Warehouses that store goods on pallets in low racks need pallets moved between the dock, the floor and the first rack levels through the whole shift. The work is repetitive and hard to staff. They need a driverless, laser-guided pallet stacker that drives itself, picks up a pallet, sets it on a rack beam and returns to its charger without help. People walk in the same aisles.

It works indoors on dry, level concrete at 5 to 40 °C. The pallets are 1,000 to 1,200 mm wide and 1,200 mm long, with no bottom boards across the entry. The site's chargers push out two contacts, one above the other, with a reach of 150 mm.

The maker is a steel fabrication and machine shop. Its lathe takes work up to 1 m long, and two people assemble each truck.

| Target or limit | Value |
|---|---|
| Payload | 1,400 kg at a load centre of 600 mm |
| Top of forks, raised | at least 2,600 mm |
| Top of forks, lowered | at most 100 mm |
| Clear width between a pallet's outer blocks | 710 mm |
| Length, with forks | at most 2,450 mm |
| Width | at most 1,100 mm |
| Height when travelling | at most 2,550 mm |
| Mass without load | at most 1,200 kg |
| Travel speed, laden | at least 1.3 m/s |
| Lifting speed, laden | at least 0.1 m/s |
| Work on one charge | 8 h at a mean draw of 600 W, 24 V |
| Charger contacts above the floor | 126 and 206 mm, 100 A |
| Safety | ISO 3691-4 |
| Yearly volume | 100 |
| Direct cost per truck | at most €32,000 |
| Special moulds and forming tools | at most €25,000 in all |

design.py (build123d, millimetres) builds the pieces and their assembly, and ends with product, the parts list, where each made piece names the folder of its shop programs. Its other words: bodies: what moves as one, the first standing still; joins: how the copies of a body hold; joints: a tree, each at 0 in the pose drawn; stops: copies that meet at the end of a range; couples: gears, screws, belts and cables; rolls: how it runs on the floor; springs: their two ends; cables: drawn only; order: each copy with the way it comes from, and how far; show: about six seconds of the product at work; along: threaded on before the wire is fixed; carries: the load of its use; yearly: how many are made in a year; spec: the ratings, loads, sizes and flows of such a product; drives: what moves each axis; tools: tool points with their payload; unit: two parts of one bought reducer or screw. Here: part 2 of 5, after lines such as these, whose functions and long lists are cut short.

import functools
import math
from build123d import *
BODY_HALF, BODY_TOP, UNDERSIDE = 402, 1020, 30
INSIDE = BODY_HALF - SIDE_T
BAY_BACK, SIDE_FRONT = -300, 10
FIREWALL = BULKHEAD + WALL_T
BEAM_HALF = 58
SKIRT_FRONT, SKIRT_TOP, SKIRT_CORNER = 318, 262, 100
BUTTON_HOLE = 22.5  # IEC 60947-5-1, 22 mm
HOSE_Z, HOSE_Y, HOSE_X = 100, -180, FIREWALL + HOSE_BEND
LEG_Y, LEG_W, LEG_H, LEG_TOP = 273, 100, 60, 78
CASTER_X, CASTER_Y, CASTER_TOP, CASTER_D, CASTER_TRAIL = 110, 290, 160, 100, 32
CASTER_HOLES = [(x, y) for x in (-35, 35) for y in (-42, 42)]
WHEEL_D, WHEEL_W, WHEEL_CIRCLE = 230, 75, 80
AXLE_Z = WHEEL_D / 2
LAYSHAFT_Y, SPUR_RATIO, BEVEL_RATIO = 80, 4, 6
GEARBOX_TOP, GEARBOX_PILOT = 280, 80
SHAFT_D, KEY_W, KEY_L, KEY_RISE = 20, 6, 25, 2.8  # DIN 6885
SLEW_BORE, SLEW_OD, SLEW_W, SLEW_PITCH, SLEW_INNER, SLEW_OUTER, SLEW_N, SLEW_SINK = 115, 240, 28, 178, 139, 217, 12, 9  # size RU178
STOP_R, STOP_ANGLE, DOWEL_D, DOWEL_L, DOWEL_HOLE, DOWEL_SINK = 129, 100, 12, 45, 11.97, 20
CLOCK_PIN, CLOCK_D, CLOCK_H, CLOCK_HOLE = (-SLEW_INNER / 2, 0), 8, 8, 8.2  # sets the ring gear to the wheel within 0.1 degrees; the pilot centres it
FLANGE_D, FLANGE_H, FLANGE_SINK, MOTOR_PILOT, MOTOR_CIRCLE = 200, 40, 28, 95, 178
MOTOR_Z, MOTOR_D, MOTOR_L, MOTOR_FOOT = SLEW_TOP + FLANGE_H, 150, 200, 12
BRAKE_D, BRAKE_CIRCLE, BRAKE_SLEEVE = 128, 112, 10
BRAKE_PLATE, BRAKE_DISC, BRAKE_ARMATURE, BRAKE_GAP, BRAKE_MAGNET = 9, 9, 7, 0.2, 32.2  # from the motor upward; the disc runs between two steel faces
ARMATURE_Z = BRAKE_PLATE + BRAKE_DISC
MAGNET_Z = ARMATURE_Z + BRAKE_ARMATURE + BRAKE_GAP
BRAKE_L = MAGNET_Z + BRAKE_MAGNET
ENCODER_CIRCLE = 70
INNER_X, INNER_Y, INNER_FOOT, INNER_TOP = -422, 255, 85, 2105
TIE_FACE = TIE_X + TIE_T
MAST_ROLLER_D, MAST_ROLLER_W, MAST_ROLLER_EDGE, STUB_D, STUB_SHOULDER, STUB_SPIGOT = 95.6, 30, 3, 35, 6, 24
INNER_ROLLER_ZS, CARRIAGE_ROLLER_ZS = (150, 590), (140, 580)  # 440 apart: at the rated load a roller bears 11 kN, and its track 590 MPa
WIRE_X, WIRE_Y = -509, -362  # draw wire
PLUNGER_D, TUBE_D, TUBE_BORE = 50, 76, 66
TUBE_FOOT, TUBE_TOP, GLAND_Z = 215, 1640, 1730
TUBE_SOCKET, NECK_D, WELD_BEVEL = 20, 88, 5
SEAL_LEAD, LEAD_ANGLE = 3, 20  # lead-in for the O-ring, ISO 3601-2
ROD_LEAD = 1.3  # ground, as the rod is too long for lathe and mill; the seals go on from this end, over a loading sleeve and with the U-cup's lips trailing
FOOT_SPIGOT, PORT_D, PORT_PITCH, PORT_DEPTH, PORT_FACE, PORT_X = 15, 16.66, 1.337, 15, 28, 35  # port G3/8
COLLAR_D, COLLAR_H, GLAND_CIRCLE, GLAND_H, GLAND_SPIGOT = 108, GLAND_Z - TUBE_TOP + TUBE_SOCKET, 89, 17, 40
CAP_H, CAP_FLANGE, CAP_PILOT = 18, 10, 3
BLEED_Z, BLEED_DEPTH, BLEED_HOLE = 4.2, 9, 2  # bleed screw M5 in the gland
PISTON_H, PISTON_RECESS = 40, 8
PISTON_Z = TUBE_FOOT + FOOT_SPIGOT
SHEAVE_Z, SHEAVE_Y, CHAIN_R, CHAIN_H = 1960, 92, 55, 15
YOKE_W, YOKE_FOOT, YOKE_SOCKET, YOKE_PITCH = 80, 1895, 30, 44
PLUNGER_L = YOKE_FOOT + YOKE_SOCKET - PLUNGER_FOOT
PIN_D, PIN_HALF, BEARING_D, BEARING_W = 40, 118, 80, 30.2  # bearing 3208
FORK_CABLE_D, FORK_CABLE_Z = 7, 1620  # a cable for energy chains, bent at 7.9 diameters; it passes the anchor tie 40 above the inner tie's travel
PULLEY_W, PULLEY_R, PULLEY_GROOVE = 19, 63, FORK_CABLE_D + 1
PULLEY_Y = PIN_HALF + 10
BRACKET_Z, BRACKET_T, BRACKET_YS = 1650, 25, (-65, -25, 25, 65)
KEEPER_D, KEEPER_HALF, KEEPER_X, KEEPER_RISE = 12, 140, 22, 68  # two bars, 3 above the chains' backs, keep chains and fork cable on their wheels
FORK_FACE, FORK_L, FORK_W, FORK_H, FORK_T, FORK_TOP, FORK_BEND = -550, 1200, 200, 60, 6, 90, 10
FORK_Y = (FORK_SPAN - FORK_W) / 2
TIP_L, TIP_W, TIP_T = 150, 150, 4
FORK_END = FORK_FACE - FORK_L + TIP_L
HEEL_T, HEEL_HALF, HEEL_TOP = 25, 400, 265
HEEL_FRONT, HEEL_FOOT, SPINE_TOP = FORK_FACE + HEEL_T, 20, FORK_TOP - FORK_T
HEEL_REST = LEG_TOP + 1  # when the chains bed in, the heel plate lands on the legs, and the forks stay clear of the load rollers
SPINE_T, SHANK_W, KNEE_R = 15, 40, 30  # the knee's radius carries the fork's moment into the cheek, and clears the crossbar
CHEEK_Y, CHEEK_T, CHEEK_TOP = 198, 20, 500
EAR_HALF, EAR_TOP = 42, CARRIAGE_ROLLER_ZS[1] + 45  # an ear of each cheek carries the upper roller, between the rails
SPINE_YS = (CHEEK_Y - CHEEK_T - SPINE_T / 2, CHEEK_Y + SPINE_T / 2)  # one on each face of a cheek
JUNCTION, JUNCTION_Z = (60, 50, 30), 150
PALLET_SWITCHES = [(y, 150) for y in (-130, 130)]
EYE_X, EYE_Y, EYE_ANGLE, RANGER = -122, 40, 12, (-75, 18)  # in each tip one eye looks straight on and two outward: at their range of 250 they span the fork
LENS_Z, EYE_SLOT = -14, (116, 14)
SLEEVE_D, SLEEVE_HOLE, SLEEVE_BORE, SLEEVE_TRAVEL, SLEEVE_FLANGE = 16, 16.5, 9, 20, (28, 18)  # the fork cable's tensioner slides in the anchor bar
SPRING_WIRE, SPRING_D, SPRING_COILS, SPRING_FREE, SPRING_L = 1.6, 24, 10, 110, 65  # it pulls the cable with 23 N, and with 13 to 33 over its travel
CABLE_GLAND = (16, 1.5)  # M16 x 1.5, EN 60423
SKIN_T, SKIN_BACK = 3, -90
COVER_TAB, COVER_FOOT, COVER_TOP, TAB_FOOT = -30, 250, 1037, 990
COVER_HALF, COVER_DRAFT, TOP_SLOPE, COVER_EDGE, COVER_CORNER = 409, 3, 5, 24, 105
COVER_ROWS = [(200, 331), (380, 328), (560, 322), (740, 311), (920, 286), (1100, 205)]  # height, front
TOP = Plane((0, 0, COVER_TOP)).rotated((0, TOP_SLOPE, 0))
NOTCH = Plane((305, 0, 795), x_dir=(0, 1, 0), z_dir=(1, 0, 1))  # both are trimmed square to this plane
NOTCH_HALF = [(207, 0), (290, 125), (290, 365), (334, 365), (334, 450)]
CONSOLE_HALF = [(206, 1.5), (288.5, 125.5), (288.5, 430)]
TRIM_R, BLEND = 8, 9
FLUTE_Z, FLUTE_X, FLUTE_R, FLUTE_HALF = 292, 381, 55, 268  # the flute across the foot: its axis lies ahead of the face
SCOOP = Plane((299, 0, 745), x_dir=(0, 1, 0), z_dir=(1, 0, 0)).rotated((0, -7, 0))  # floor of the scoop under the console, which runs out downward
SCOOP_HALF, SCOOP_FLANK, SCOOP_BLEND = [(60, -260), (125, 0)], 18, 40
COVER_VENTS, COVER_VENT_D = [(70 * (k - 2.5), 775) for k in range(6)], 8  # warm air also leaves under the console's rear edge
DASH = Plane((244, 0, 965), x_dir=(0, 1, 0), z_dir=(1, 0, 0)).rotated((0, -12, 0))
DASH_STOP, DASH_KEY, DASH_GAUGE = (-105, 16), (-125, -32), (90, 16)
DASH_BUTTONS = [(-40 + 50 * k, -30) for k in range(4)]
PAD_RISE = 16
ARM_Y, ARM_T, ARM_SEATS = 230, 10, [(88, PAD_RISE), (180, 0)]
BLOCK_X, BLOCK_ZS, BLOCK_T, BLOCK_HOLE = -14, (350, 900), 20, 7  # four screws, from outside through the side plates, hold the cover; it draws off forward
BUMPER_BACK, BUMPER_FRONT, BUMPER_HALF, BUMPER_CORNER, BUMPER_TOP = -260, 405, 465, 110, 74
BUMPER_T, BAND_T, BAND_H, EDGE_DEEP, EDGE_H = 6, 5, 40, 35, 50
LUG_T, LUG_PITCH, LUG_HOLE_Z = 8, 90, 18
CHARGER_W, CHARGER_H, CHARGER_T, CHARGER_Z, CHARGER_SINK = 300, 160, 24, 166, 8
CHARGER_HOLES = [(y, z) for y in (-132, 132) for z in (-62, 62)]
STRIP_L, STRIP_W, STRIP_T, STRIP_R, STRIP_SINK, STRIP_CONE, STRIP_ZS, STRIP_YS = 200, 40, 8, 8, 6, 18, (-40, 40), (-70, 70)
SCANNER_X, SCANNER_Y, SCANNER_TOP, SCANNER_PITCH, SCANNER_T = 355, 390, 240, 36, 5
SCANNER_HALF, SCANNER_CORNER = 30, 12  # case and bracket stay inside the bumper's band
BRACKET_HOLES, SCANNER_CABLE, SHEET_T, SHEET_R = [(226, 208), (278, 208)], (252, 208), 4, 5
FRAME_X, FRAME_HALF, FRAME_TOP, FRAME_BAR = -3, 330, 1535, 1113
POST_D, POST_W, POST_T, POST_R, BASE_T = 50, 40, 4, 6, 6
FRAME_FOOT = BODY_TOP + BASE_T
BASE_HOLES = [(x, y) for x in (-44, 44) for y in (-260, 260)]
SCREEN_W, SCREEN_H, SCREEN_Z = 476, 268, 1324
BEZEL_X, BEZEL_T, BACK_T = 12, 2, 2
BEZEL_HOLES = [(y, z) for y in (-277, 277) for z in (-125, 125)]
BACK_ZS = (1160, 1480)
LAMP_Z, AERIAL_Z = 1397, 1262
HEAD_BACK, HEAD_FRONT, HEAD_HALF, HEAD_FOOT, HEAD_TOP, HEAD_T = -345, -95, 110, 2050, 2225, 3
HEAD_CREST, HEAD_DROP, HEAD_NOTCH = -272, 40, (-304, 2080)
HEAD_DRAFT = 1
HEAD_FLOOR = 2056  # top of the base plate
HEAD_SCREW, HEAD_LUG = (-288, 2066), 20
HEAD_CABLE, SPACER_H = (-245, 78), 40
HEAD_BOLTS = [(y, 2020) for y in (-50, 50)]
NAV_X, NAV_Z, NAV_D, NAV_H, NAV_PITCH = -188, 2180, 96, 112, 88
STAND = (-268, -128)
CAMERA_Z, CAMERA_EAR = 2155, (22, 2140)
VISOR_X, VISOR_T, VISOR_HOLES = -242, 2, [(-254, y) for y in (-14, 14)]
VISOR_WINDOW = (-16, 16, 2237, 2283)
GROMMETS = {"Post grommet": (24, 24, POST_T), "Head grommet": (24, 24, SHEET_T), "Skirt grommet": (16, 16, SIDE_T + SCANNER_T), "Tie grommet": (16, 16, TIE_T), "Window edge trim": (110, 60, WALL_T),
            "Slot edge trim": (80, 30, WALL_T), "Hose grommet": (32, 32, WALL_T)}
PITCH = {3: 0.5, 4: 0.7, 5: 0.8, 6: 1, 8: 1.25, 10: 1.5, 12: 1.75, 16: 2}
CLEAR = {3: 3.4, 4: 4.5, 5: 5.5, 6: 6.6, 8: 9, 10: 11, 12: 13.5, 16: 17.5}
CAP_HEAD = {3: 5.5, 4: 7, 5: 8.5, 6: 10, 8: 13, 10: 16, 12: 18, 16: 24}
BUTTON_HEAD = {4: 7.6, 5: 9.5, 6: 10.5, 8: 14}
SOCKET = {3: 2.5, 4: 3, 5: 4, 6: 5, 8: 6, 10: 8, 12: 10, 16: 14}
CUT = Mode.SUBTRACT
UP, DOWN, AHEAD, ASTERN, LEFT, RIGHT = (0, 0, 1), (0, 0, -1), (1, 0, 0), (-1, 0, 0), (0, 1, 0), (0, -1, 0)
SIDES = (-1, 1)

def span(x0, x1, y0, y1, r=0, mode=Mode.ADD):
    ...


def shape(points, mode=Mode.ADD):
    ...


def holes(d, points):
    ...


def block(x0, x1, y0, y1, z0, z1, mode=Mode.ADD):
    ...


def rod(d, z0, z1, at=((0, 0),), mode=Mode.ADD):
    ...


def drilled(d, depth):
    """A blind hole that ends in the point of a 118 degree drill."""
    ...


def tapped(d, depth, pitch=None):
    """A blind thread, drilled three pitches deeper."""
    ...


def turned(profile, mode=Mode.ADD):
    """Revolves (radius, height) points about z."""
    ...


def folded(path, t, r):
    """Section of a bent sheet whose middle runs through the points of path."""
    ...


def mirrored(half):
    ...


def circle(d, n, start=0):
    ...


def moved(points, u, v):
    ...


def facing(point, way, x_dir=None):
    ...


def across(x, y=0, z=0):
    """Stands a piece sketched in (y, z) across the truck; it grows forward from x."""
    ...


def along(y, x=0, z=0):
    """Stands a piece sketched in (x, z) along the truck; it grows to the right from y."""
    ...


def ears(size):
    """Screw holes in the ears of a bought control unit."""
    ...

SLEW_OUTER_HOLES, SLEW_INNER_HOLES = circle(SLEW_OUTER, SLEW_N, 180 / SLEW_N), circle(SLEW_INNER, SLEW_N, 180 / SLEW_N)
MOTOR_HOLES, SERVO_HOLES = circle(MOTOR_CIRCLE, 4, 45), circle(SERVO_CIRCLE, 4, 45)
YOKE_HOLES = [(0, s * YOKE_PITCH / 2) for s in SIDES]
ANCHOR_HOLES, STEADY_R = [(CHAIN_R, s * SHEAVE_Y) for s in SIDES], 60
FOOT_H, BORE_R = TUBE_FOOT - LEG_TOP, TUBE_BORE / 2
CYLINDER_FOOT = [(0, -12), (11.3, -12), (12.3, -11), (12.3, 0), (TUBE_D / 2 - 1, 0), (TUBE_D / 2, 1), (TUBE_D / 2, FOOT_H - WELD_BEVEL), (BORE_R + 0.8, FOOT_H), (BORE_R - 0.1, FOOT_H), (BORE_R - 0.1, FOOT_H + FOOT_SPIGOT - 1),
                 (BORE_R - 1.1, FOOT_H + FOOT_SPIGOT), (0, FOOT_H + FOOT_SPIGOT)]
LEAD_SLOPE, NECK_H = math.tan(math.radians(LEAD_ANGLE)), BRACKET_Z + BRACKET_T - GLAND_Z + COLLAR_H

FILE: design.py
COLLAR = [(TUBE_D / 2 + 0.7, 0), (NECK_D / 2 - 0.5, 0), (NECK_D / 2, 0.5), (NECK_D / 2, NECK_H), (COLLAR_D / 2, NECK_H), (COLLAR_D / 2, COLLAR_H), (BORE_R + SEAL_LEAD * LEAD_SLOPE, COLLAR_H),
          (BORE_R, COLLAR_H - SEAL_LEAD), (BORE_R, TUBE_SOCKET + 1), (BORE_R + 1, TUBE_SOCKET), (TUBE_D / 2 + 0.2, TUBE_SOCKET), (TUBE_D / 2 + 0.2, 0.5)]
GLAND_HOLES, BLEED_PORT = circle(GLAND_CIRCLE, 6), facing((0, COLLAR_D / 2, BLEED_Z), LEFT)
LAND_R, SPIGOT_R, SEAL_R, SEAL_Z, RING_Z = PLUNGER_D / 2 + 0.2, BORE_R - 0.05, 30, 6, -14
GLAND = [(28, -GLAND_SPIGOT), (SPIGOT_R - 1, -GLAND_SPIGOT), (SPIGOT_R, 2 - GLAND_SPIGOT), (SPIGOT_R, RING_Z - 2), (BORE_R - 2.4, RING_Z - 2), (BORE_R - 2.4, RING_Z + 2), (SPIGOT_R, RING_Z + 2), (SPIGOT_R, 0),
         (COLLAR_D / 2, 0), (COLLAR_D / 2, GLAND_H), (35.5, GLAND_H), (35, GLAND_H - 0.5), (35, GLAND_H - CAP_PILOT), (SEAL_R + 0.5, GLAND_H - CAP_PILOT), (SEAL_R, GLAND_H - CAP_PILOT - 1), (SEAL_R, SEAL_Z),
         (LAND_R, SEAL_Z), (LAND_R, 0), (27.5, 0), (27.5, 0.5 - GLAND_SPIGOT)]  # seats of O-ring, U-cup and bush
GLAND_CAP = [(LAND_R, 0.2 - CAP_PILOT), (34.5, 0.2 - CAP_PILOT), (34.97, 0.7 - CAP_PILOT), (34.97, 0), (COLLAR_D / 2, 0), (COLLAR_D / 2, CAP_FLANGE), (36, CAP_FLANGE), (36, CAP_H - 1), (35, CAP_H),
             (SEAL_R + 0.5, CAP_H), (SEAL_R, CAP_H - 0.5), (SEAL_R, CAP_H - 7), (LAND_R, CAP_H - 7)]
PISTON_R, PISTON_SINK, SOCKET_R = BORE_R - 0.35, 18, PLUNGER_D / 2 + 0.03
PISTON = [(13, 0), (PISTON_R - 1, 0), (PISTON_R, 1), (PISTON_R, PISTON_H - 0.5), (PISTON_R - 0.5, PISTON_H), (SOCKET_R + 0.5, PISTON_H), (SOCKET_R, PISTON_H - 0.5), (SOCKET_R, PISTON_H - PISTON_RECESS),
          (CLEAR[16] / 2, PISTON_H - PISTON_RECESS), (CLEAR[16] / 2, PISTON_SINK), (13, PISTON_SINK)]


def make_cylinder_foot():
    with BuildPart() as foot:
        turned(CYLINDER_FOOT)
        with Locations((0, 0, FOOT_H + FOOT_SPIGOT)):
            drilled(14, PISTON_Z - HOSE_Z + 6)
        with Locations(facing((PORT_X, 0, HOSE_Z - LEG_TOP), AHEAD)):
            rod(PORT_FACE, 0, 5, mode=CUT)
            tapped(PORT_D, PORT_DEPTH, PORT_PITCH)
            rod(10, -PORT_X, 0, mode=CUT)
    return foot.part


def make_cylinder_tube():
    with BuildPart() as tube:
        with BuildSketch():
            Circle(TUBE_D / 2)
            Circle(BORE_R, mode=CUT)
        extrude(amount=TUBE_TOP - TUBE_FOOT)
    return tube.part


def make_cylinder_collar():  # the gland's seat is bored in it, 70 and more from the weld
    with BuildPart() as collar:
        turned(COLLAR)
        with Locations(*[(x, y, COLLAR_H) for x, y in GLAND_HOLES]):
            tapped(8, 20)
    return collar.part


def make_gland():
    with BuildPart() as gland:
        turned(GLAND)
        rod(CLEAR[8], 0, GLAND_H, GLAND_HOLES, CUT)
        with Locations(BLEED_PORT):
            tapped(5, BLEED_DEPTH)
            rod(BLEED_HOLE, -COLLAR_D / 2, 0, mode=CUT)
    return gland.part


def make_gland_cap():  # backs the U-cup and holds the wiper
    with BuildPart() as cap:
        turned(GLAND_CAP)
        rod(CLEAR[8], 0, CAP_FLANGE, GLAND_HOLES, CUT)
    return cap.part


def make_plunger():
    with BuildPart() as plunger:
        turned([(0, 0), (PLUNGER_D / 2 - ROD_LEAD * LEAD_SLOPE, 0), (PLUNGER_D / 2, ROD_LEAD), (PLUNGER_D / 2, PLUNGER_L), (0, PLUNGER_L)])
        with Locations(facing((0, 0, 0), DOWN)):
            tapped(16, 30)
    return plunger.part


def make_piston():  # keeps the plunger off the bore and ends its stroke; oil passes through it
    with BuildPart() as piston:
        turned(PISTON)
        rod(4, 0, PISTON_H, circle(PLUNGER_D + 8, 4), CUT)
    return piston.part


YOKE_H, PIN_Z, LEAD_IN = INNER_TOP - YOKE_FOOT, SHEAVE_Z - YOKE_FOOT, 1
YOKE_LOCKS = [(YOKE_SOCKET / 2, PLUNGER_D / 2), (PIN_Z, PIN_D / 2)]  # set screws: height, and radius that they bear on
KEEPER_Z, KEEPER_HOLE = PIN_Z + KEEPER_RISE, KEEPER_D + 0.2


def make_yoke():
    with BuildPart() as yoke:
        block(-YOKE_W / 2, YOKE_W / 2, -YOKE_W / 2, YOKE_W / 2, 0, YOKE_H)
        rod(PLUNGER_D + 0.05, 0, YOKE_SOCKET, mode=CUT)
        with Locations(facing((0, 0, PIN_Z), LEFT)):
            Cylinder(PIN_D / 2 + 0.02, YOKE_W, mode=CUT)
        mouths = yoke.edges().filter_by(GeomType.CIRCLE)
        chamfer([mouths.sort_by(Axis.Z)[0], mouths.sort_by(Axis.Y)[-1]], LEAD_IN)
        with Locations(*[facing((0, 0, z), ASTERN) for z, _ in YOKE_LOCKS]):
            rod(8, 0, YOKE_W / 2, mode=CUT)
        with Locations(*[facing((s * KEEPER_X, 0, KEEPER_Z), LEFT) for s in SIDES]):
            Cylinder(KEEPER_HOLE / 2, YOKE_W, mode=CUT)
        with Locations(*[facing((0, 0, KEEPER_Z), (s, 0, 0)) for s in SIDES]):
            rod(8, KEEPER_X, YOKE_W / 2, mode=CUT)
        with Locations(*[(x, y, YOKE_H) for x, y in YOKE_HOLES]):
            tapped(12, 24)
    return yoke.part


KEEPER_END = [(0, KEEPER_HALF), (KEEPER_D / 2 - 1, KEEPER_HALF), (KEEPER_D / 2, KEEPER_HALF - 1)]
KEEPER = KEEPER_END + [(r, -z) for r, z in KEEPER_END[::-1]]


def make_chain_keeper():
    with BuildPart() as keeper:
        turned(KEEPER)
    return keeper.part


PIN_R, PIN_CLIP, TREAD_R, SEAT_R = PIN_D / 2, SHEAVE_Y + BEARING_W / 2, CHAIN_R - CHAIN_H / 2, (BEARING_D - 0.03) / 2  # the bearing's seat is N7
PIN_END = [(0, PIN_HALF), (PIN_R - 1, PIN_HALF), (PIN_R, PIN_HALF - 1), (PIN_R, PIN_CLIP + 1.85), (18.75, PIN_CLIP + 1.85), (18.75, PIN_CLIP), (PIN_R, PIN_CLIP)]  # groove DIN 471
SHEAVE_PIN = PIN_END + [(r, -z) for r, z in PIN_END[::-1]]
SHEAVE = [(36, -19), (57, -19), (58, -18), (58, -11), (TREAD_R, -11), (TREAD_R, 11), (58, 11), (58, 21), (57, 22), (SEAT_R + 0.5, 22), (SEAT_R, 21.5), (SEAT_R, BEARING_W / 2 + 2.65),
          (41.75, BEARING_W / 2 + 2.65), (41.75, BEARING_W / 2), (SEAT_R, BEARING_W / 2), (SEAT_R, -BEARING_W / 2), (36, -BEARING_W / 2)]  # groove DIN 472
SPACER_L = SHEAVE_Y - BEARING_W / 2 - YOKE_W / 2 - 0.2
SPACER = [(PIN_R + 0.2, 0), (25, 0), (25, SPACER_L), (PIN_R + 0.2, SPACER_L)]
PULLEY_ROOT, PULLEY_RIM = CHAIN_R - FORK_CABLE_D / 2, (PULLEY_W - PULLEY_GROOVE) / 2
PULLEY = [(6.05, 0), (PULLEY_R, 0), (PULLEY_R, PULLEY_RIM), (PULLEY_ROOT, PULLEY_RIM), (PULLEY_ROOT, PULLEY_W - PULLEY_RIM), (PULLEY_R, PULLEY_W - PULLEY_RIM), (PULLEY_R, PULLEY_W), (6.05, PULLEY_W)]


def make_sheave_pin():
    with BuildPart() as pin:
        turned(SHEAVE_PIN)
        with Locations((0, 0, PIN_HALF)):
            tapped(10, 19)
    return pin.part


def make_sheave():
    with BuildPart() as sheave:
        turned(SHEAVE)
    return sheave.part


def make_sheave_spacer():
    with BuildPart() as spacer:
        turned(SPACER)
    return spacer.part


def make_cable_pulley():
    with BuildPart() as pulley:
        turned(PULLEY)
    return pulley.part


# ---- Carriage and forks
def switch_holes(y, z):
    return [(y + s * 28, z + 45) for s in SIDES]


def make_heel_plate():
    with BuildPart() as plate:
        with BuildSketch() as outline:
            span(-HEEL_HALF, HEEL_HALF, HEEL_FOOT, HEEL_TOP)
            chamfer(outline.vertices().group_by(Axis.Y)[-1], 25)
            holes(22, PALLET_SWITCHES)  # their cables
            inner, outer = FORK_Y - FORK_W / 2 + FORK_T, FORK_Y + FORK_W / 2 - FORK_T
            for s in SIDES:  # it bridges each leg, and the whole end of each fork butts on it
                span(s * inner, s * outer, 0, HEEL_REST, mode=CUT)
                span(s * inner, s * (SPINE_YS[1] + SPINE_T / 2 + 0.5), 0, SPINE_TOP, mode=CUT)
        extrude(amount=HEEL_T)
        with Locations(*[facing((y, z, 0), DOWN) for at in PALLET_SWITCHES for y, z in switch_holes(*at)], *[(y, JUNCTION_Z, HEEL_T) for y, _ in ears(JUNCTION)]):
            tapped(5, 13)
    return plate.part


def make_carriage_cheek():
    with BuildPart() as cheek:
        with BuildSketch() as outline:
            span(HEEL_FRONT, INNER_X + EAR_HALF, FORK_TOP, CHEEK_TOP)
            span(INNER_X - EAR_HALF, INNER_X + EAR_HALF, CHEEK_TOP, EAR_TOP)
            chamfer(outline.vertices().group_by(Axis.Y)[-1] + outline.vertices().group_by(Axis.Y)[0].sort_by(Axis.X)[1:], 20)
            fillet(outline.vertices().sort_by_distance((INNER_X - EAR_HALF, CHEEK_TOP))[0], 15)
            span(HEEL_FRONT, HEEL_FRONT + SHANK_W, HEEL_FOOT + 10, FORK_TOP)  # fills the knee between the spines
            fillet(outline.vertices().sort_by_distance((HEEL_FRONT + SHANK_W, FORK_TOP))[0], KNEE_R)
            holes(STUB_SPIGOT + 0.5, [(INNER_X, z) for z in CARRIAGE_ROLLER_ZS])
        extrude(amount=CHEEK_T)
    return cheek.part


def make_backrest_bar():
    with BuildPart() as bar:
        with BuildSketch():
            Rectangle(2 * (CHEEK_Y - CHEEK_T), 45)
        extrude(amount=CHEEK_T)
    return bar.part


def make_anchor_bar():
    with BuildPart() as bar:
        with BuildSketch():
            span(HEEL_FRONT - INNER_X, -30, CHEEK_T - CHEEK_Y, CHEEK_Y - CHEEK_T)
            span(-64, 30, -66, 66, r=20, mode=CUT)  # passes the cylinder
            holes(CLEAR[16], [(-x, y) for x, y in ANCHOR_HOLES])
            holes(SLEEVE_HOLE, [(-CHAIN_R, PULLEY_Y)])
        extrude(amount=BRACKET_T)
    return bar.part


# From the spring's seat upward: the spring's guide, whose shoulder ends the travel, the stem, and a groove DIN 471
SPRING_GUIDE, GUIDE_TOP, SLEEVE_CLIP = SPRING_D / 2 - SPRING_WIRE - 0.4, SPRING_L - SLEEVE_TRAVEL, SPRING_L + BRACKET_T + SLEEVE_TRAVEL
SLEEVE_R, SLEEVE_TOP, SLEEVE_FOOT, SLEEVE_THREAD = SLEEVE_D / 2, SLEEVE_CLIP + 5, -SLEEVE_FLANGE[1], 11
SLEEVE = [(0, SLEEVE_FOOT), (SLEEVE_FLANGE[0] / 2, SLEEVE_FOOT), (SLEEVE_FLANGE[0] / 2, 0), (SPRING_GUIDE, 0), (SPRING_GUIDE, GUIDE_TOP - 1), (SPRING_GUIDE - 0.5, GUIDE_TOP), (SLEEVE_R, GUIDE_TOP),
          (SLEEVE_R, SLEEVE_CLIP), (7.6, SLEEVE_CLIP), (7.6, SLEEVE_CLIP + 1.1), (SLEEVE_R, SLEEVE_CLIP + 1.1), (SLEEVE_R, SLEEVE_TOP - 1), (SLEEVE_R - 1, SLEEVE_TOP), (0, SLEEVE_TOP)]


def make_tensioner_sleeve():  # bushes the fork cable through the anchor bar; a gland in its foot grips the cable
    with BuildPart() as sleeve:
        turned(SLEEVE)
        rod(SLEEVE_BORE, SLEEVE_FOOT, SLEEVE_TOP, mode=CUT)
        with Locations(facing((0, 0, SLEEVE_FOOT), DOWN)):
            tapped(CABLE_GLAND[0], SLEEVE_THREAD, CABLE_GLAND[1])
    return sleeve.part


def make_tensioner_spring():
    return make_ring(SPRING_D - 2 * SPRING_WIRE, SPRING_D, SPRING_L)


def make_wire_lug():  # the draw wire's clip hooks in here, 54 above the outlet when the forks are down
    with BuildPart() as lug:
        with BuildSketch():
            span(HEEL_FRONT, WIRE_X + 8, -12, 12)
            holes(5, [(WIRE_X, 0)])
        extrude(amount=FORK_T)
    return lug.part


def make_fork():
    with BuildPart() as fork:
        y, z = (FORK_W - FORK_T) / 2, -FORK_T / 2
        section = folded([(-y, -FORK_H), (-y, z), (y, z), (y, -FORK_H)], FORK_T, FORK_BEND)
        extrude(Plane.YZ * section, FORK_FACE - FORK_END, dir=AHEAD)
    return fork.part


SPINE_HOLES = [(FORK_FACE - 150, SPINE_TOP - 20), (FORK_FACE - 700, SPINE_TOP - 18)]  # jig holes, inside the fork and near its neutral axis


def make_fork_spine():  # stiffens the fork beside the leg and carries its moment into the cheek
    with BuildPart() as spine:
        with BuildSketch():
            tip, front = FORK_END + 130, HEEL_FRONT + SHANK_W
            shape([(tip, SPINE_TOP - 25), (FORK_FACE - 250, HEEL_FOOT), (front - 10, HEEL_FOOT), (front, HEEL_FOOT + 10), (front, 150), (HEEL_FRONT + 15, HEEL_TOP - 35), (HEEL_FRONT, HEEL_TOP - 35),
                   (HEEL_FRONT, SPINE_TOP), (tip, SPINE_TOP)])
            holes(CLEAR[6], SPINE_HOLES)
        extrude(amount=SPINE_T)
    return spine.part


EYE_PLACES = [Location((EYE_X, k * EYE_Y, 0), (0, 0, -k * EYE_ANGLE)) for k in (-1, 0, 1)]
EYE_HOLES, RANGER_HOLES = [(-3, 0), (13, 0)], [(-15, 0), (20, 0)]


def make_tip_plate():
    with BuildPart() as plate:
        with BuildSketch() as outline:
            shape([(0, -FORK_W / 2), (0, FORK_W / 2), (-TIP_L, TIP_W / 2), (-TIP_L, -TIP_W / 2)])
            fillet(outline.vertices().group_by(Axis.X)[0], SHEET_R + TIP_T)
            holes(4, [place * Pos(hole) for place in EYE_PLACES for hole in EYE_HOLES] + [Pos(hole) for hole in moved(RANGER_HOLES, *RANGER)])
        extrude(amount=FORK_T)
    return plate.part


def make_tip_band():
    with BuildPart() as band:
        x, near, far = TIP_T / 2 - TIP_L, (FORK_W - TIP_T) / 2, (TIP_W - TIP_T) / 2
        extrude(folded([(-0.5, -near), (x, -far), (x, far), (-0.5, near)], TIP_T, SHEET_R), FORK_H - FORK_T - 10, dir=DOWN)
        with BuildSketch(Plane.YZ.offset(-TIP_L)):
            with Locations((0, LENS_Z)):
                SlotOverall(*EYE_SLOT)  # the sensors look out here
        extrude(amount=TIP_T, mode=CUT)
    return band.part


# ---- Cover and console, vacuum formed
@functools.cache
def skin(wall):
    """The body's outer shape, or with wall the room inside it."""
    lean = math.tan(math.radians(COVER_DRAFT))
    with BuildPart() as body:
        for k, (z, front) in enumerate(COVER_ROWS):
            below, above = COVER_ROWS[max(k - 1, 0)], COVER_ROWS[min(k + 1, len(COVER_ROWS) - 1)]
            x = front - wall * math.hypot(1, (above[1] - below[1]) / (above[0] - below[0]))
            with BuildSketch(Plane.XY.offset(z)) as row:
                shape([(u, s * (COVER_HALF - wall - u * lean)) for u, s in ((SKIN_BACK, -1), (x, -1), (x, 1), (SKIN_BACK, 1))])
                fillet(row.vertices().group_by(Axis.X)[-1], COVER_CORNER - wall)
        loft()
        split(bisect_by=TOP.offset(-wall), keep=Keep.BOTTOM)
        top = body.faces().filter_by(GeomType.PLANE).sort_by(Axis.Z)[-1]
        fillet([edge for edge in top.edges() if edge.center().X > SKIN_BACK + 1], COVER_EDGE - wall)
    return body.part


def trim_line(half):
    with BuildSketch(NOTCH) as outline:
        shape(mirrored(half))
        fillet(outline.vertices().sort_by(Axis.Y)[:-2], TRIM_R)
    return outline.sketch


def scoop(wall):
    with BuildPart() as hollow:
        for height in (0, 25):
            with BuildSketch(SCOOP.offset(height - wall)):
                shape(mirrored(SCOOP_HALF))
                grow = height / math.tan(math.radians(SCOOP_FLANK)) + wall * math.tan(math.radians(SCOOP_FLANK / 2))
                if grow:
                    offset(amount=grow, kind=Kind.INTERSECTION)
        loft()
        mouth = hollow.faces().sort_by(Axis(SCOOP.origin, SCOOP.z_dir))[-1]
        fillet(hollow.edges() - mouth.edges(), SCOOP_BLEND + wall)
    return hollow.part


@functools.cache
def cover_body(wall):
    with BuildPart() as body:
        add(skin(wall))
        add(scoop(wall), mode=CUT)
        with BuildSketch(Plane((FLUTE_X, 0, FLUTE_Z))) as flute:
            SlotCenterToCenter(2 * FLUTE_HALF, 2 * (FLUTE_R + wall), rotation=90)
            split(bisect_by=Plane.YZ)
        revolve(flute.sketch, Axis((FLUTE_X, 0, FLUTE_Z), LEFT), mode=CUT)
    return body.part


def make_cover():
    with BuildPart() as cover:
        add(cover_body(0))
        add(cover_body(SKIN_T), mode=CUT)
        with Locations(across(0)):
            rod(COVER_VENT_D, 0, FLUTE_X, COVER_VENTS, CUT)
        block(COVER_TAB, 500, -500, 500, COVER_FOOT, 1200, Mode.INTERSECT)
        extrude(trim_line(NOTCH_HALF), 400, both=True, mode=CUT)
        block(SKIN_BACK, 0, -500, 500, 0, TAB_FOOT, CUT)
    return cover.part


def sunken(plane, middle, size, r, height, wall):
    """A pad with flanks of 45 degrees: size and r at the plane, growing outward over height."""
    grow = wall * math.tan(math.radians(22.5))
    with BuildPart() as pad:
        for step in (0, height):
            with BuildSketch(plane.offset(step)):
                with Locations(middle):
                    RectangleRounded(size[0] + 2 * (grow + abs(step)), size[1] + 2 * (grow + abs(step)), r + grow + abs(step))
        loft()
        fillet(pad.faces().sort_by_distance(plane.from_local_coords(middle))[0].edges(), BLEND + wall)
    return pad.part


def creases(part):
    normals = lambda edge: [face.normal_at(edge @ 0.5) for face in part.faces() if any(edge.is_same(other) for other in face.edges())]
    return [edge for edge in part.edges() if len(pair := normals(edge)) == 2 and pair[0].get_angle(pair[1]) > 10 and edge.center().X > SKIN_BACK + 1 and edge.center().Z > COVER_FOOT]


@functools.cache
def console_body(wall):
    with BuildPart() as body:
        add(skin(wall))
        add(sunken(TOP.offset(PAD_RISE - wall), (-25, 0), (278, 508), 24, -26, -wall))
        add(sunken(DASH.offset(-wall), (0, 40), (350, 190), 20, 60, wall), mode=CUT)
        fillet([edge for edge in creases(body.part) if edge.center().X > DASH.origin.X - 50], BLEND - wall)  # rim of the recess
        fillet(creases(body.part), BLEND + wall)  # foot of the pad
    return body.part


CONSOLE_SCREWS = [TOP.location * Pos(x, s * ARM_Y, rise) for x, rise in ARM_SEATS for s in SIDES]
DASH_HOLES = [DASH_STOP, DASH_KEY, DASH_GAUGE, *DASH_BUTTONS]


def make_console():
    with BuildPart() as console:
        add(console_body(0))
        add(console_body(SKIN_T), mode=CUT)
        extrude(trim_line(CONSOLE_HALF), 400, both=True, mode=Mode.INTERSECT)
        with Locations(DASH):
            rod(BUTTON_HOLE, -2 * SKIN_T, 1, DASH_HOLES, CUT)
        with Locations(*CONSOLE_SCREWS):
            rod(CLEAR[6], -2 * SKIN_T, 1, mode=CUT)
    return console.part


def make_cover_block():  # solvent-glued inside the cover, in a fixture; its tongue slides along the side plate, y = 0
    wall = lambda x: COVER_HALF - SKIN_T - x * math.tan(math.radians(COVER_DRAFT)) - INSIDE
    tip, step = FIREWALL + 2, SIDE_FRONT + 6
    with BuildPart() as lug:
        with BuildSketch() as outline:
            shape([(tip, -BLOCK_T), (60, -BLOCK_T), (80, wall(80)), (step, wall(step)), (step, 0), (tip + 5, 0), (tip, -5)])
            fillet(outline.vertices().sort_by_distance((step, 0))[0], 5)
        extrude(amount=BLOCK_T / 2, both=True)
        with Locations(facing((BLOCK_X, 0, 0), LEFT)):
            rod(7, -BLOCK_T, 0, mode=CUT)  # heat-set insert M6
    return lug.part


# ---- Bumper, charging plate and scanner brackets
def round_front(back, front, half, r):
    """Outline of a plate with two round front corners."""
    with BuildSketch() as outline:
        span(back, front, -half, half)
        fillet(outline.vertices().group_by(Axis.X)[-1], r)
    return outline.sketch


def make_bumper_deck():
    with BuildPart() as deck:
        with BuildSketch():
            add(round_front(BUMPER_BACK, BUMPER_FRONT, BUMPER_HALF, BUMPER_CORNER))
            add(round_front(BUMPER_BACK, SKIRT_FRONT + 1, INSIDE + 1, SKIRT_CORNER + 1), mode=CUT)
            span(BUMPER_BACK, SIDE_FRONT + 2, -BODY_HALF - 1, BODY_HALF + 1, mode=CUT)
        extrude(amount=BUMPER_T)
    return deck.part


def bumper_path(inset):
    x, y = BUMPER_FRONT - inset, BUMPER_HALF - inset
    return [(BUMPER_BACK, -y), (x, -y), (x, y), (BUMPER_BACK, y)]


def make_bumper_band():
    with BuildPart() as band:
        extrude(folded(bumper_path(BAND_T / 2), BAND_T, BUMPER_CORNER - BAND_T), BAND_H, dir=UP)
    return band.part


def make_bumper_lug():
    with BuildPart() as lug:
        with BuildSketch():
            shape(mirrored([(80, 0), (58, 33)]))
            holes(CLEAR[8], [(s * LUG_PITCH / 2, LUG_HOLE_Z) for s in SIDES])
        extrude(amount=LUG_T)
    return lug.part


STRIP_HOLES = [(y, z) for y in STRIP_YS for z in STRIP_ZS]


def make_charging_plate():
    with BuildPart() as plate:
        with BuildSketch():
            RectangleRounded(CHARGER_W, CHARGER_H, 6)
        extrude(amount=CHARGER_T)
        with BuildSketch(Plane.XY.offset(CHARGER_T)):
            with Locations(*[(0, z) for z in STRIP_ZS]):
                RectangleRounded(STRIP_L + 1, STRIP_W + 1, STRIP_R)
        extrude(amount=-STRIP_SINK, mode=CUT)
        rod(CLEAR[6], 0, CHARGER_T, CHARGER_HOLES, CUT)
        rod(CLEAR[8], 0, CHARGER_T, STRIP_HOLES, CUT)
        rod(14, CHARGER_T - CHARGER_SINK, CHARGER_T, CHARGER_HOLES, CUT)
    return plate.part


def make_charging_strip():
    with BuildPart() as strip:
        with BuildSketch():
            RectangleRounded(STRIP_L, STRIP_W, STRIP_R)
        extrude(amount=STRIP_T)
        with Locations(*[(y, 0, STRIP_T) for y in STRIP_YS]):
            CounterSinkHole(CLEAR[8] / 2, STRIP_CONE / 2, counter_sink_angle=90)
    return strip.part


def scanner_bracket(side):
    with BuildPart() as bracket:
        x, z = SKIRT_FRONT + SCANNER_T / 2, SCANNER_TOP + SCANNER_T / 2
        section = folded([(x, 188), (x, z), (SCANNER_X + SCANNER_HALF, z)], SCANNER_T, 8)
        extrude(Plane.XZ.offset(-side * 214) * section, 76, dir=(0, side, 0))
        with BuildSketch(Plane.XY.offset(SCANNER_TOP)):
            span(SCANNER_X - 20, SCANNER_X + SCANNER_HALF, side * 280, side * (SCANNER_Y + SCANNER_HALF))
            holes(CLEAR[4], [(SCANNER_X, side * SCANNER_Y + s * SCANNER_PITCH / 2) for s in SIDES])
        extrude(amount=SCANNER_T)
        corners = bracket.edges().filter_by(Axis.Z).filter_by(lambda edge: edge.center().X > SCANNER_X or abs(edge.center().Y) > SCANNER_Y)
        fillet(corners, SCANNER_CORNER)
        with Locations(across(SKIRT_FRONT)):
            rod(CLEAR[6], 0, SCANNER_T, [(side * y, z) for y, z in BRACKET_HOLES], CUT)
            rod(GROMMETS["Skirt grommet"][0], 0, SCANNER_T, [(side * SCANNER_CABLE[0], SCANNER_CABLE[1])], CUT)
    return bracket.part


def make_right_scanner_bracket():
    return scanner_bracket(-1)


def make_left_scanner_bracket():
    return scanner_bracket(1)


# ---- Screen frame
POST_Y, OPENING = FRAME_HALF - POST_W / 2, FRAME_HALF - POST_W

def frame_tube(length, mitres):
    """A 50 x 40 tube along z from 0, with the ends named in mitres (0 or 1) cut at 45 degrees, short on the +y side."""
    with BuildPart() as tube:
        with BuildSketch(Plane.XY.offset(-POST_W)):
            RectangleRounded(POST_D, POST_W, POST_R)
            RectangleRounded(POST_D - 2 * POST_T, POST_W - 2 * POST_T, POST_R - POST_T, mode=CUT)
        extrude(amount=length + 2 * POST_W)
        split(bisect_by=Plane((0, 0, 0), z_dir=(0, -(0 in mitres), 1)), keep=Keep.TOP)
        split(bisect_by=Plane((0, 0, length), z_dir=(0, 1 in mitres, 1)), keep=Keep.BOTTOM)
    return tube.part


POST_L = FRAME_TOP - POST_W / 2 - FRAME_FOOT


def frame_post(side):
    """The left post is turned half round."""
    with BuildPart() as post:
        add(frame_tube(POST_L, [1]))
        with Locations(*[facing((0, -POST_W / 2, z - FRAME_FOOT), RIGHT) for z in ([LAMP_Z, AERIAL_Z] if side > 0 else [LAMP_Z])]):
            rod(12, -POST_T, 0, mode=CUT)  # M12 x 1
        if side < 0:
            with Locations(facing((0, POST_W / 2, AERIAL_Z - FRAME_FOOT), LEFT)):
                rod(GROMMETS["Post grommet"][0], -POST_T, 0, mode=CUT)  # screen cable
        with Locations(*[facing((side * POST_D / 2, 0, z - FRAME_FOOT), (side, 0, 0)) for z in BACK_ZS]):
            rod(4, -POST_T, 0, mode=CUT)
    return post.part


def make_right_post():
    return frame_post(-1)


def make_left_post():
    return frame_post(1)


def make_frame_top():
    return frame_tube(2 * POST_Y, [0, 1])


def make_frame_bar():
    return frame_tube(2 * OPENING, [])


def make_frame_base():
    with BuildPart() as base:
        with BuildSketch():
            RectangleRounded(2 * BEAM_HALF, 2 * FRAME_HALF + 16, 6)
            holes(CLEAR[8], BASE_HOLES)
            holes(26, [(FRAME_X, s * POST_Y) for s in SIDES])
        extrude(amount=BASE_T)
    return base.part


def make_bezel():
    with BuildPart() as bezel:
        with BuildSketch():
            Rectangle(2 * OPENING, FRAME_TOP - FRAME_BAR - 2 * POST_W)
            RectangleRounded(SCREEN_W, SCREEN_H, 2, mode=CUT)
            holes(5, BEZEL_HOLES)
        extrude(amount=BEZEL_T)
    return bezel.part


BACK_HOLES = [(s * POST_Y, z) for s in SIDES for z in BACK_ZS]


def make_screen_back():
    with BuildPart() as back:
        with BuildSketch():
            span(8 - FRAME_HALF, FRAME_HALF - 8, FRAME_BAR + 8, FRAME_TOP - 8, r=5)
            holes(5, BACK_HOLES)
            with Locations(*[(y, z) for y in (-150, 0, 150) for z in (1175, 1190, 1458, 1473)]):
                SlotOverall(110, 5, mode=CUT)
        extrude(amount=BACK_T)
    return back.part


# ---- Sensor head
def head_body(wall):
    with BuildPart() as body:
        extrude(Pos(0, 0, HEAD_FOOT) * round_front(HEAD_BACK + wall, HEAD_FRONT - wall, HEAD_HALF - wall, HEAD_HALF - 10 - wall), HEAD_TOP - HEAD_FOOT - wall, dir=UP, taper=HEAD_DRAFT)
        split(bisect_by=Plane((HEAD_CREST, 0, HEAD_TOP), z_dir=(-HEAD_DROP, 0, HEAD_CREST - HEAD_BACK)).offset(-wall), keep=Keep.BOTTOM)
        fillet([edge for edge in body.edges() if edge.bounding_box().min.Z > HEAD_TOP - HEAD_DROP - 10 and edge.bounding_box().size.X > 1 or edge.center().X > HEAD_FRONT - 10 and edge.center().Z > HEAD_TOP - 5], 8 - wall)
        fillet([edge for edge in body.faces().sort_by(Axis.X)[0].edges() if edge.center().Z > HEAD_FOOT + 1], 4.5 - wall)
    return body.part


def head_notch():
    """Clears the top of the mast."""
    with BuildSketch(Plane.XZ) as notch:
        shape([(HEAD_BACK - 50, HEAD_FOOT), (HEAD_NOTCH[0] + 2, HEAD_FOOT), HEAD_NOTCH, (HEAD_BACK - 50, HEAD_NOTCH[1])])
    return notch.sketch


def camera_slot():
    with BuildSketch(Plane.YZ.offset(HEAD_FRONT - 10)) as slot:
        with Locations((0, CAMERA_Z)):
            SlotOverall(106, 32, rotation=90)
    return slot.sketch


HEAD_SIDES = [Pos(HEAD_SCREW[0], s * HEAD_HALF, HEAD_FOOT) * Rot(s * HEAD_DRAFT, 0, 0) * facing((0, 0, HEAD_SCREW[1] - HEAD_FOOT), (0, s, 0), (-s, 0, 0)) for s in SIDES]


def make_head_shell():
    with BuildPart() as shell:
        add(head_body(0))
        add(head_body(HEAD_T), mode=CUT)
        extrude(head_notch(), HEAD_HALF, both=True, mode=CUT)
        extrude(camera_slot(), 20, mode=CUT)
        rod(9, NAV_Z + SPACER_H, HEAD_TOP - 1, VISOR_HOLES)
        rod(CLEAR[4], NAV_Z, HEAD_TOP, VISOR_HOLES, CUT)
        rod(NAV_D + 4, HEAD_TOP - 2 * HEAD_T, HEAD_TOP, [(NAV_X, 0)], CUT)
        with Locations(*HEAD_SIDES):
            rod(CLEAR[4], -2 * HEAD_T, 1, mode=CUT)
    return shell.part


def make_head_base():
    with BuildPart() as base:
        x, z, half = TIE_FACE + SHEET_T / 2, HEAD_FLOOR - SHEET_T / 2, HEAD_HALF - HEAD_T - 1
        extrude(Plane.XZ * folded([(x, 2002), (x, z), (HEAD_NOTCH[0], z)], SHEET_T, SHEET_R), half, both=True)
        extrude(Pos(0, 0, HEAD_FLOOR) * round_front(HEAD_NOTCH[0], HEAD_FRONT - HEAD_T - 1, half, HEAD_HALF - 14), SHEET_T, dir=DOWN)
        rod(GROMMETS["Head grommet"][0], z - SHEET_T, HEAD_FLOOR, [HEAD_CABLE], CUT)
        with Locations(across(TIE_FACE)):
            rod(CLEAR[8], 0, SHEET_T, HEAD_BOLTS, CUT)
    return base.part


def make_head_lug():  # takes the shell's side screw
    with BuildPart() as lug:
        with BuildSketch():
            Rectangle(HEAD_LUG, 2 * (HEAD_SCREW[1] - HEAD_FLOOR) - 0.4)
            holes(4, [(0, 0)])
        extrude(amount=SHEET_T)
    return lug.part


NAV_HOLES = [(x * NAV_PITCH / 2, y * NAV_PITCH / 2) for x in SIDES for y in SIDES]
CAMERA_HOLES = [(s * CAMERA_EAR[0], CAMERA_EAR[1]) for s in SIDES]


def make_scanner_stand():
    with BuildPart() as stand:
        back, front, z = STAND[0] + SHEET_T / 2, STAND[1] - SHEET_T / 2, NAV_Z - SHEET_T / 2
        extrude(Plane.XZ * folded([(back, HEAD_FLOOR), (back, z), (front, z), (front, HEAD_FLOOR)], SHEET_T, SHEET_R), 55, both=True)
        rod(4, NAV_Z - SHEET_T, NAV_Z, moved(NAV_HOLES, NAV_X, 0) + VISOR_HOLES, CUT)
        with Locations(across(STAND[1])):
            rod(4, -SHEET_T, 0, CAMERA_HOLES, CUT)
    return stand.part


def make_scanner_visor():
    with BuildPart() as visor:
        z, top = HEAD_TOP + VISOR_T / 2, NAV_Z + NAV_H + 3
        extrude(Plane.XZ * folded([(HEAD_CREST + 2, z), (VISOR_X, z), (VISOR_X, top + VISOR_T / 2), (NAV_X, top + VISOR_T / 2)], VISOR_T, VISOR_T), 24, both=True)
        with BuildSketch(Plane.XY.offset(top)):
            with Locations((NAV_X + 6, 0)):
                Circle(NAV_D / 2 + 4)
        extrude(amount=VISOR_T)
        with BuildSketch(Plane.YZ.offset(VISOR_X)):
            span(*VISOR_WINDOW, r=3)  # the scanner looks astern through it
        extrude(amount=VISOR_T, both=True, mode=CUT)
        rod(CLEAR[4], HEAD_TOP, HEAD_TOP + VISOR_T, VISOR_HOLES, CUT)
    return visor.part


# ---- Bought parts, to their catalogue sizes
def hexagon(flats, z0, z1, mode=Mode.ADD):
    with BuildSketch(Plane.XY.offset(z0)) as outline:
        RegularPolygon(flats / 2, 6, major_radius=False)
    extrude(outline.sketch, z1 - z0, mode=mode)


@functools.cache
def make_screw(standard, d, length):
    with BuildPart() as screw:
        shank = [(0, -length), (d / 2 - 0.4, -length), (d / 2, 0.4 - length)]
        if standard == "ISO4762":
            r, top, key = CAP_HEAD[d] / 2, d, SOCKET[d]
            turned(shank + [(d / 2, 0), (r, 0), (r, 0.9 * top), (r - 0.1 * top, top), (0, top)])
        elif standard == "ISO10642":
            top, key = 0, SOCKET[d] - 1
            turned(shank + [(d / 2, -0.62 * d), (1.12 * d, 0), (0, 0)])
        else:
            r, top, key = BUTTON_HEAD[d] / 2, 0.55 * d, 0.6 * d
            turned(shank + [(d / 2, 0), (r, 0), (r, 0.2 * top), (0.82 * r, 0.62 * top), (0.48 * r, top), (0, top)])
        hexagon(key, top - 0.4 * d, top, CUT)
    return screw.part


def make_set_screw(d, length):
    with BuildPart() as screw:
        turned([(0, -length), (d / 2 - 0.6, -length), (d / 2, 0.6 - length), (d / 2, 0), (0, 0)])
        hexagon(d / 2, -0.39 * length, 0, CUT)
    return screw.part


def make_bleed_screw():
    """Its cone shuts the mouth of the small hole."""
    seat = -BLEED_DEPTH - 3 * PITCH[5] - 1.1 / math.tan(math.radians(59))
    with BuildPart() as screw:
        turned([(0, seat - 0.5), (0.5, seat - 0.5), (1.9, seat + 0.9), (1.9, -7), (2.5, -7), (2.5, 2), (0, 2)])
        hexagon(7, 2, 6)
        rod(4, 6, 11)  # nipple for the hose
    return screw.part


def make_dowel():
    with BuildPart() as dowel:
        rod(DOWEL_D, 0, DOWEL_L)
        chamfer(dowel.edges().filter_by(GeomType.CIRCLE), 0.6)
    return dowel.part


def make_nut(d, flats, height):
    with BuildPart() as nut:
        hexagon(flats, 0, height)
        rod(d, 0, height, mode=CUT)
    return nut.part


def make_ring(bore, outside, width):
    """A plain ring on z = 0: a bush, a washer, or a bearing's ring without its balls"""
    with BuildPart() as ring:
        rod(outside, 0, width)
        rod(bore, 0, width, mode=CUT)
    return ring.part


def make_circlip(bore, outside, thickness):
    with BuildPart() as clip:
        with BuildSketch():
            Circle(outside / 2)
            Circle(bore / 2, mode=CUT)
            span(0, outside, -2, 2, mode=CUT)
            holes(2, [(math.sqrt(((bore + outside) / 4) ** 2 - 4.5 ** 2), s * 4.5) for s in SIDES])
        extrude(amount=thickness)
    return clip.part


def make_shoulder_screw(d, shoulder, length):  # ISO 7379
    with BuildPart() as screw:
        rod(d, -1.6 * d, 0)
        rod(shoulder - 0.03, 0, length)
        rod(shoulder + 6, length, length + 7)
        hexagon(d / 2 + 1, length + 3, length + 7, CUT)
    return screw.part


def make_key():
    with BuildPart() as key:
        with BuildSketch():
            SlotOverall(KEY_L, KEY_W)
        extrude(amount=KEY_W)
        chamfer(key.faces().sort_by(Axis.Z)[0].edges() + key.faces().sort_by(Axis.Z)[-1].edges(), 0.3)
    return key.part


def make_insert():
    with BuildPart() as insert:
        rod(7, -12, 0)
        rod(6, -12, 0, mode=CUT)
    return insert.part


def make_caster_top():
    with BuildPart() as top:
        with BuildSketch():
            RectangleRounded(100, 108, 8)
            holes(CLEAR[10], CASTER_HOLES)
        extrude(amount=-8)
        rod(70, -22, -8)
        rod(20, -32, -22)
    return top.part


CASTER_AXLE = CASTER_D / 2 - CASTER_TOP


def make_caster_fork():
    with BuildPart() as fork:
        with BuildSketch(Plane.XZ):
            shape([(34, -23), (34, -70), (-15, CASTER_AXLE - 16), (-48, CASTER_AXLE - 16), (-48, -90), (-34, -23)])
        extrude(amount=28, both=True)
        block(-60, 40, -22, 22, -140, -52, CUT)
        rod(66, -34, -22.2)
        rod(20.2, -33, -22, mode=CUT)
        rod(26, -86, -36, [(44, 0)])  # spring pot
        block(30, 44, -13, 13, -50, -36)
        with Locations(along(0, -CASTER_TRAIL, CASTER_AXLE)):
            rod(15, -31, 31)
    return fork.part


def make_caster_wheel():
    with BuildPart() as wheel:
        turned([(7.6, -21), (20, -21), (20, -12), (38, -12), (38, -20), (47, -20), (50, -16), (50, 16), (47, 20), (38, 20), (38, 12), (20, 12), (20, 21), (7.6, 21)])
    return wheel.part


def make_tyre(bore, outside, width, edge=None):
    with BuildPart() as tyre:
        rod(outside, -width / 2, width / 2)
        fillet(tyre.edges().filter_by(GeomType.CIRCLE), edge or (outside - bore) / 7)
        rod(bore, -width / 2, width / 2, mode=CUT)
    return tyre.part


WHEEL_HOLES, WHEEL_WEB, RIM_D = circle(WHEEL_CIRCLE, 5, 90), 15, 190


def make_wheel_rim():
    with BuildPart() as rim:
        turned([(25.05, -WHEEL_WEB), (72, -WHEEL_WEB), (78, -WHEEL_W / 2), (RIM_D / 2, -WHEEL_W / 2), (RIM_D / 2, WHEEL_W / 2), (78, WHEEL_W / 2), (70, 0), (25.05, 0)])
        rod(CLEAR[12], -WHEEL_WEB, 0, WHEEL_HOLES, CUT)
    return rim.part


SPUR_Z, INPUT_TOP = (244, 258), 350


def make_gearbox_case():
    with BuildPart() as case:
        rod(170, 237, GEARBOX_TOP)
        rod(144, 237, 265, [(0, LAYSHAFT_Y)])
        rod(GEARBOX_PILOT - 0.05, GEARBOX_TOP, GEARBOX_TOP + 20)
        block(-55, 55, 44, 112, AXLE_Z, 240)
        with Locations(along(0, 0, AXLE_Z)):
            rod(170, -112, -44)
            rod(60, -44, -31)
            rod(154, -98, -52, mode=CUT)
            rod(40.2, -106, -31, mode=CUT)
        rod(134, SPUR_Z[0] - 1, SPUR_Z[1] + 1, [(0, LAYSHAFT_Y)], CUT)
        rod(32.2, SPUR_Z[0] - 1, GEARBOX_TOP + 20, mode=CUT)
        rod(25.2, AXLE_Z + 50, SPUR_Z[0], [(0, LAYSHAFT_Y)], CUT)
        rod(8, GEARBOX_TOP - 17, GEARBOX_TOP, SLEW_INNER_HOLES, CUT)
        with Locations((*CLOCK_PIN, GEARBOX_TOP)):
            rod(CLOCK_D, 0, CLOCK_H)
        chamfer(case.edges().sort_by_distance((*CLOCK_PIN, GEARBOX_TOP + CLOCK_H))[0], 0.6)
    return case.part


def keyed(z0, z1, play=0, mode=Mode.ADD):
    """A length of the 20 mm shaft with its key."""
    rod(SHAFT_D + play, z0, z1, mode=mode)
    block(0, SHAFT_D / 2 + KEY_RISE - 0.3 + play, -(KEY_W + play) / 2, (KEY_W + play) / 2, z0, z1, mode)


def make_gearbox_input():
    with BuildPart() as shaft:
        rod(32, SPUR_Z[0], INPUT_TOP)
        keyed(INPUT_TOP - 30, INPUT_TOP, mode=CUT)
    return shaft.part


def make_gearbox_layshaft():
    with BuildPart() as shaft:
        turned([(0, 170), (9, 170), (12.5, 186), (12.5, SPUR_Z[0]), (63.8, SPUR_Z[0]), (63.8, SPUR_Z[1]), (0, SPUR_Z[1])])
    return shaft.part


def make_gearbox_output():
    with BuildPart() as shaft:
        turned([(0, -105), (20, -105), (20, -66), (55, -66), (55, -70.5), (71, -67), (71, -54), (20, -54), (20, -30), (55, -30), (55, -WHEEL_WEB), (25, -WHEEL_WEB), (25, -2), (0, -2)])
        rod(12, -30, -WHEEL_WEB, WHEEL_HOLES, CUT)
    return shaft.part


def make_slewing_outer_ring():
    r, mid = SLEW_PITCH / 2 + 0.25, SLEW_W / 2
    with BuildPart() as ring:
        turned([(r, 0), (SLEW_OD / 2, 0), (SLEW_OD / 2, SLEW_W), (r, SLEW_W), (r, mid + 8), (r + 8, mid), (r, mid - 8)])
        rod(CLEAR[8], 0, SLEW_W, SLEW_OUTER_HOLES, CUT)
        rod(14, 0, SLEW_SINK, SLEW_OUTER_HOLES, CUT)
    return ring.part


def make_slewing_inner_ring():
    r, mid = SLEW_PITCH / 2, SLEW_W / 2
    with BuildPart() as ring:
        turned([(SLEW_BORE / 2, 0), (r, 0), (r, mid - 8), (r + 8, mid), (r, mid + 8), (r, SLEW_W), (SLEW_BORE / 2, SLEW_W)])
        rod(CLEAR[8], 0, SLEW_W, SLEW_INNER_HOLES, CUT)
    return ring.part


BRAKE_HOLES, ENCODER_HOLES, MOTOR_BOX = circle(BRAKE_CIRCLE, 3), circle(ENCODER_CIRCLE, 2, 90), (-92, 175)


def make_traction_motor_case():
    with BuildPart() as case:
        turned([(10.1, -5), (MOTOR_PILOT / 2 - 0.03, -5), (MOTOR_PILOT / 2 - 0.03, 0), (FLANGE_D / 2, 0), (FLANGE_D / 2, MOTOR_FOOT), (MOTOR_D / 2, MOTOR_FOOT), (MOTOR_D / 2, MOTOR_L), (10.1, MOTOR_L),
                (10.1, MOTOR_L - 18), (68, MOTOR_L - 18), (68, 14), (10.1, 14)])
        with PolarLocations(MOTOR_D / 2, 20, start_angle=0):
            block(-1, 5, -2, 2, 30, MOTOR_L - 20)
        block(MOTOR_BOX[0] - 16, -70, -38, 38, 110, MOTOR_BOX[1])  # terminal box
        rod(CLEAR[8], 0, MOTOR_FOOT, MOTOR_HOLES, CUT)
        rod(6, MOTOR_L - 15, MOTOR_L, BRAKE_HOLES, CUT)
    return case.part


def make_traction_stator():
    with BuildPart() as stator:
        turned([(40.5, 40), (44, 40), (44, 20), (62, 20), (62, 40), (68, 40), (68, 156), (62, 156), (62, 176), (44, 176), (44, 156), (40.5, 156)])
    return stator.part


def make_traction_rotor():
    with BuildPart() as rotor:
        rod(SHAFT_D, INPUT_TOP - MOTOR_Z, MOTOR_L + BRAKE_L + 22)
        keyed(INPUT_TOP - MOTOR_Z - 30, INPUT_TOP - MOTOR_Z)
        keyed(MOTOR_L + BRAKE_PLATE + 1, MOTOR_L + BRAKE_PLATE + 20)
        rod(80, 40, 156)
        rod(28, 14.2, MOTOR_L - 18.2)
    return rotor.part


def brake_ring(bore, z0, z1, screw_hole):
    with BuildPart() as ring:
        rod(BRAKE_D, z0, z1)
        rod(bore, z0, z1, mode=CUT)
        rod(screw_hole, z0, z1, BRAKE_HOLES, CUT)
    return ring.part


def make_brake_friction_plate():
    return brake_ring(60, 0, BRAKE_PLATE, 6.4)


def make_brake_armature():
    return brake_ring(42, ARMATURE_Z, ARMATURE_Z + BRAKE_ARMATURE, BRAKE_SLEEVE + 0.4)


def make_brake_body():
    with BuildPart() as body:
        rod(BRAKE_D, MAGNET_Z, BRAKE_L)
        rod(BRAKE_SLEEVE, BRAKE_PLATE, MAGNET_Z, BRAKE_HOLES)  # threaded sleeves, which set the gap
        block(-6, 6, -BRAKE_D / 2 - 12, 2 - BRAKE_D / 2, 30, 40)  # hand release, for towing
        rod(8, 40, 85, [(0, -BRAKE_D / 2 - 7)])
        rod(35, 0, BRAKE_L, mode=CUT)
        rod(6.4, 0, BRAKE_L, BRAKE_HOLES, CUT)
        rod(4, BRAKE_L - 10, BRAKE_L, ENCODER_HOLES, CUT)
    return body.part


def make_brake_disc():
    with BuildPart() as disc:
        rod(100, 0, BRAKE_DISC)
        rod(34, 0, 20)
        keyed(0, 20, mode=CUT)
    return disc.part
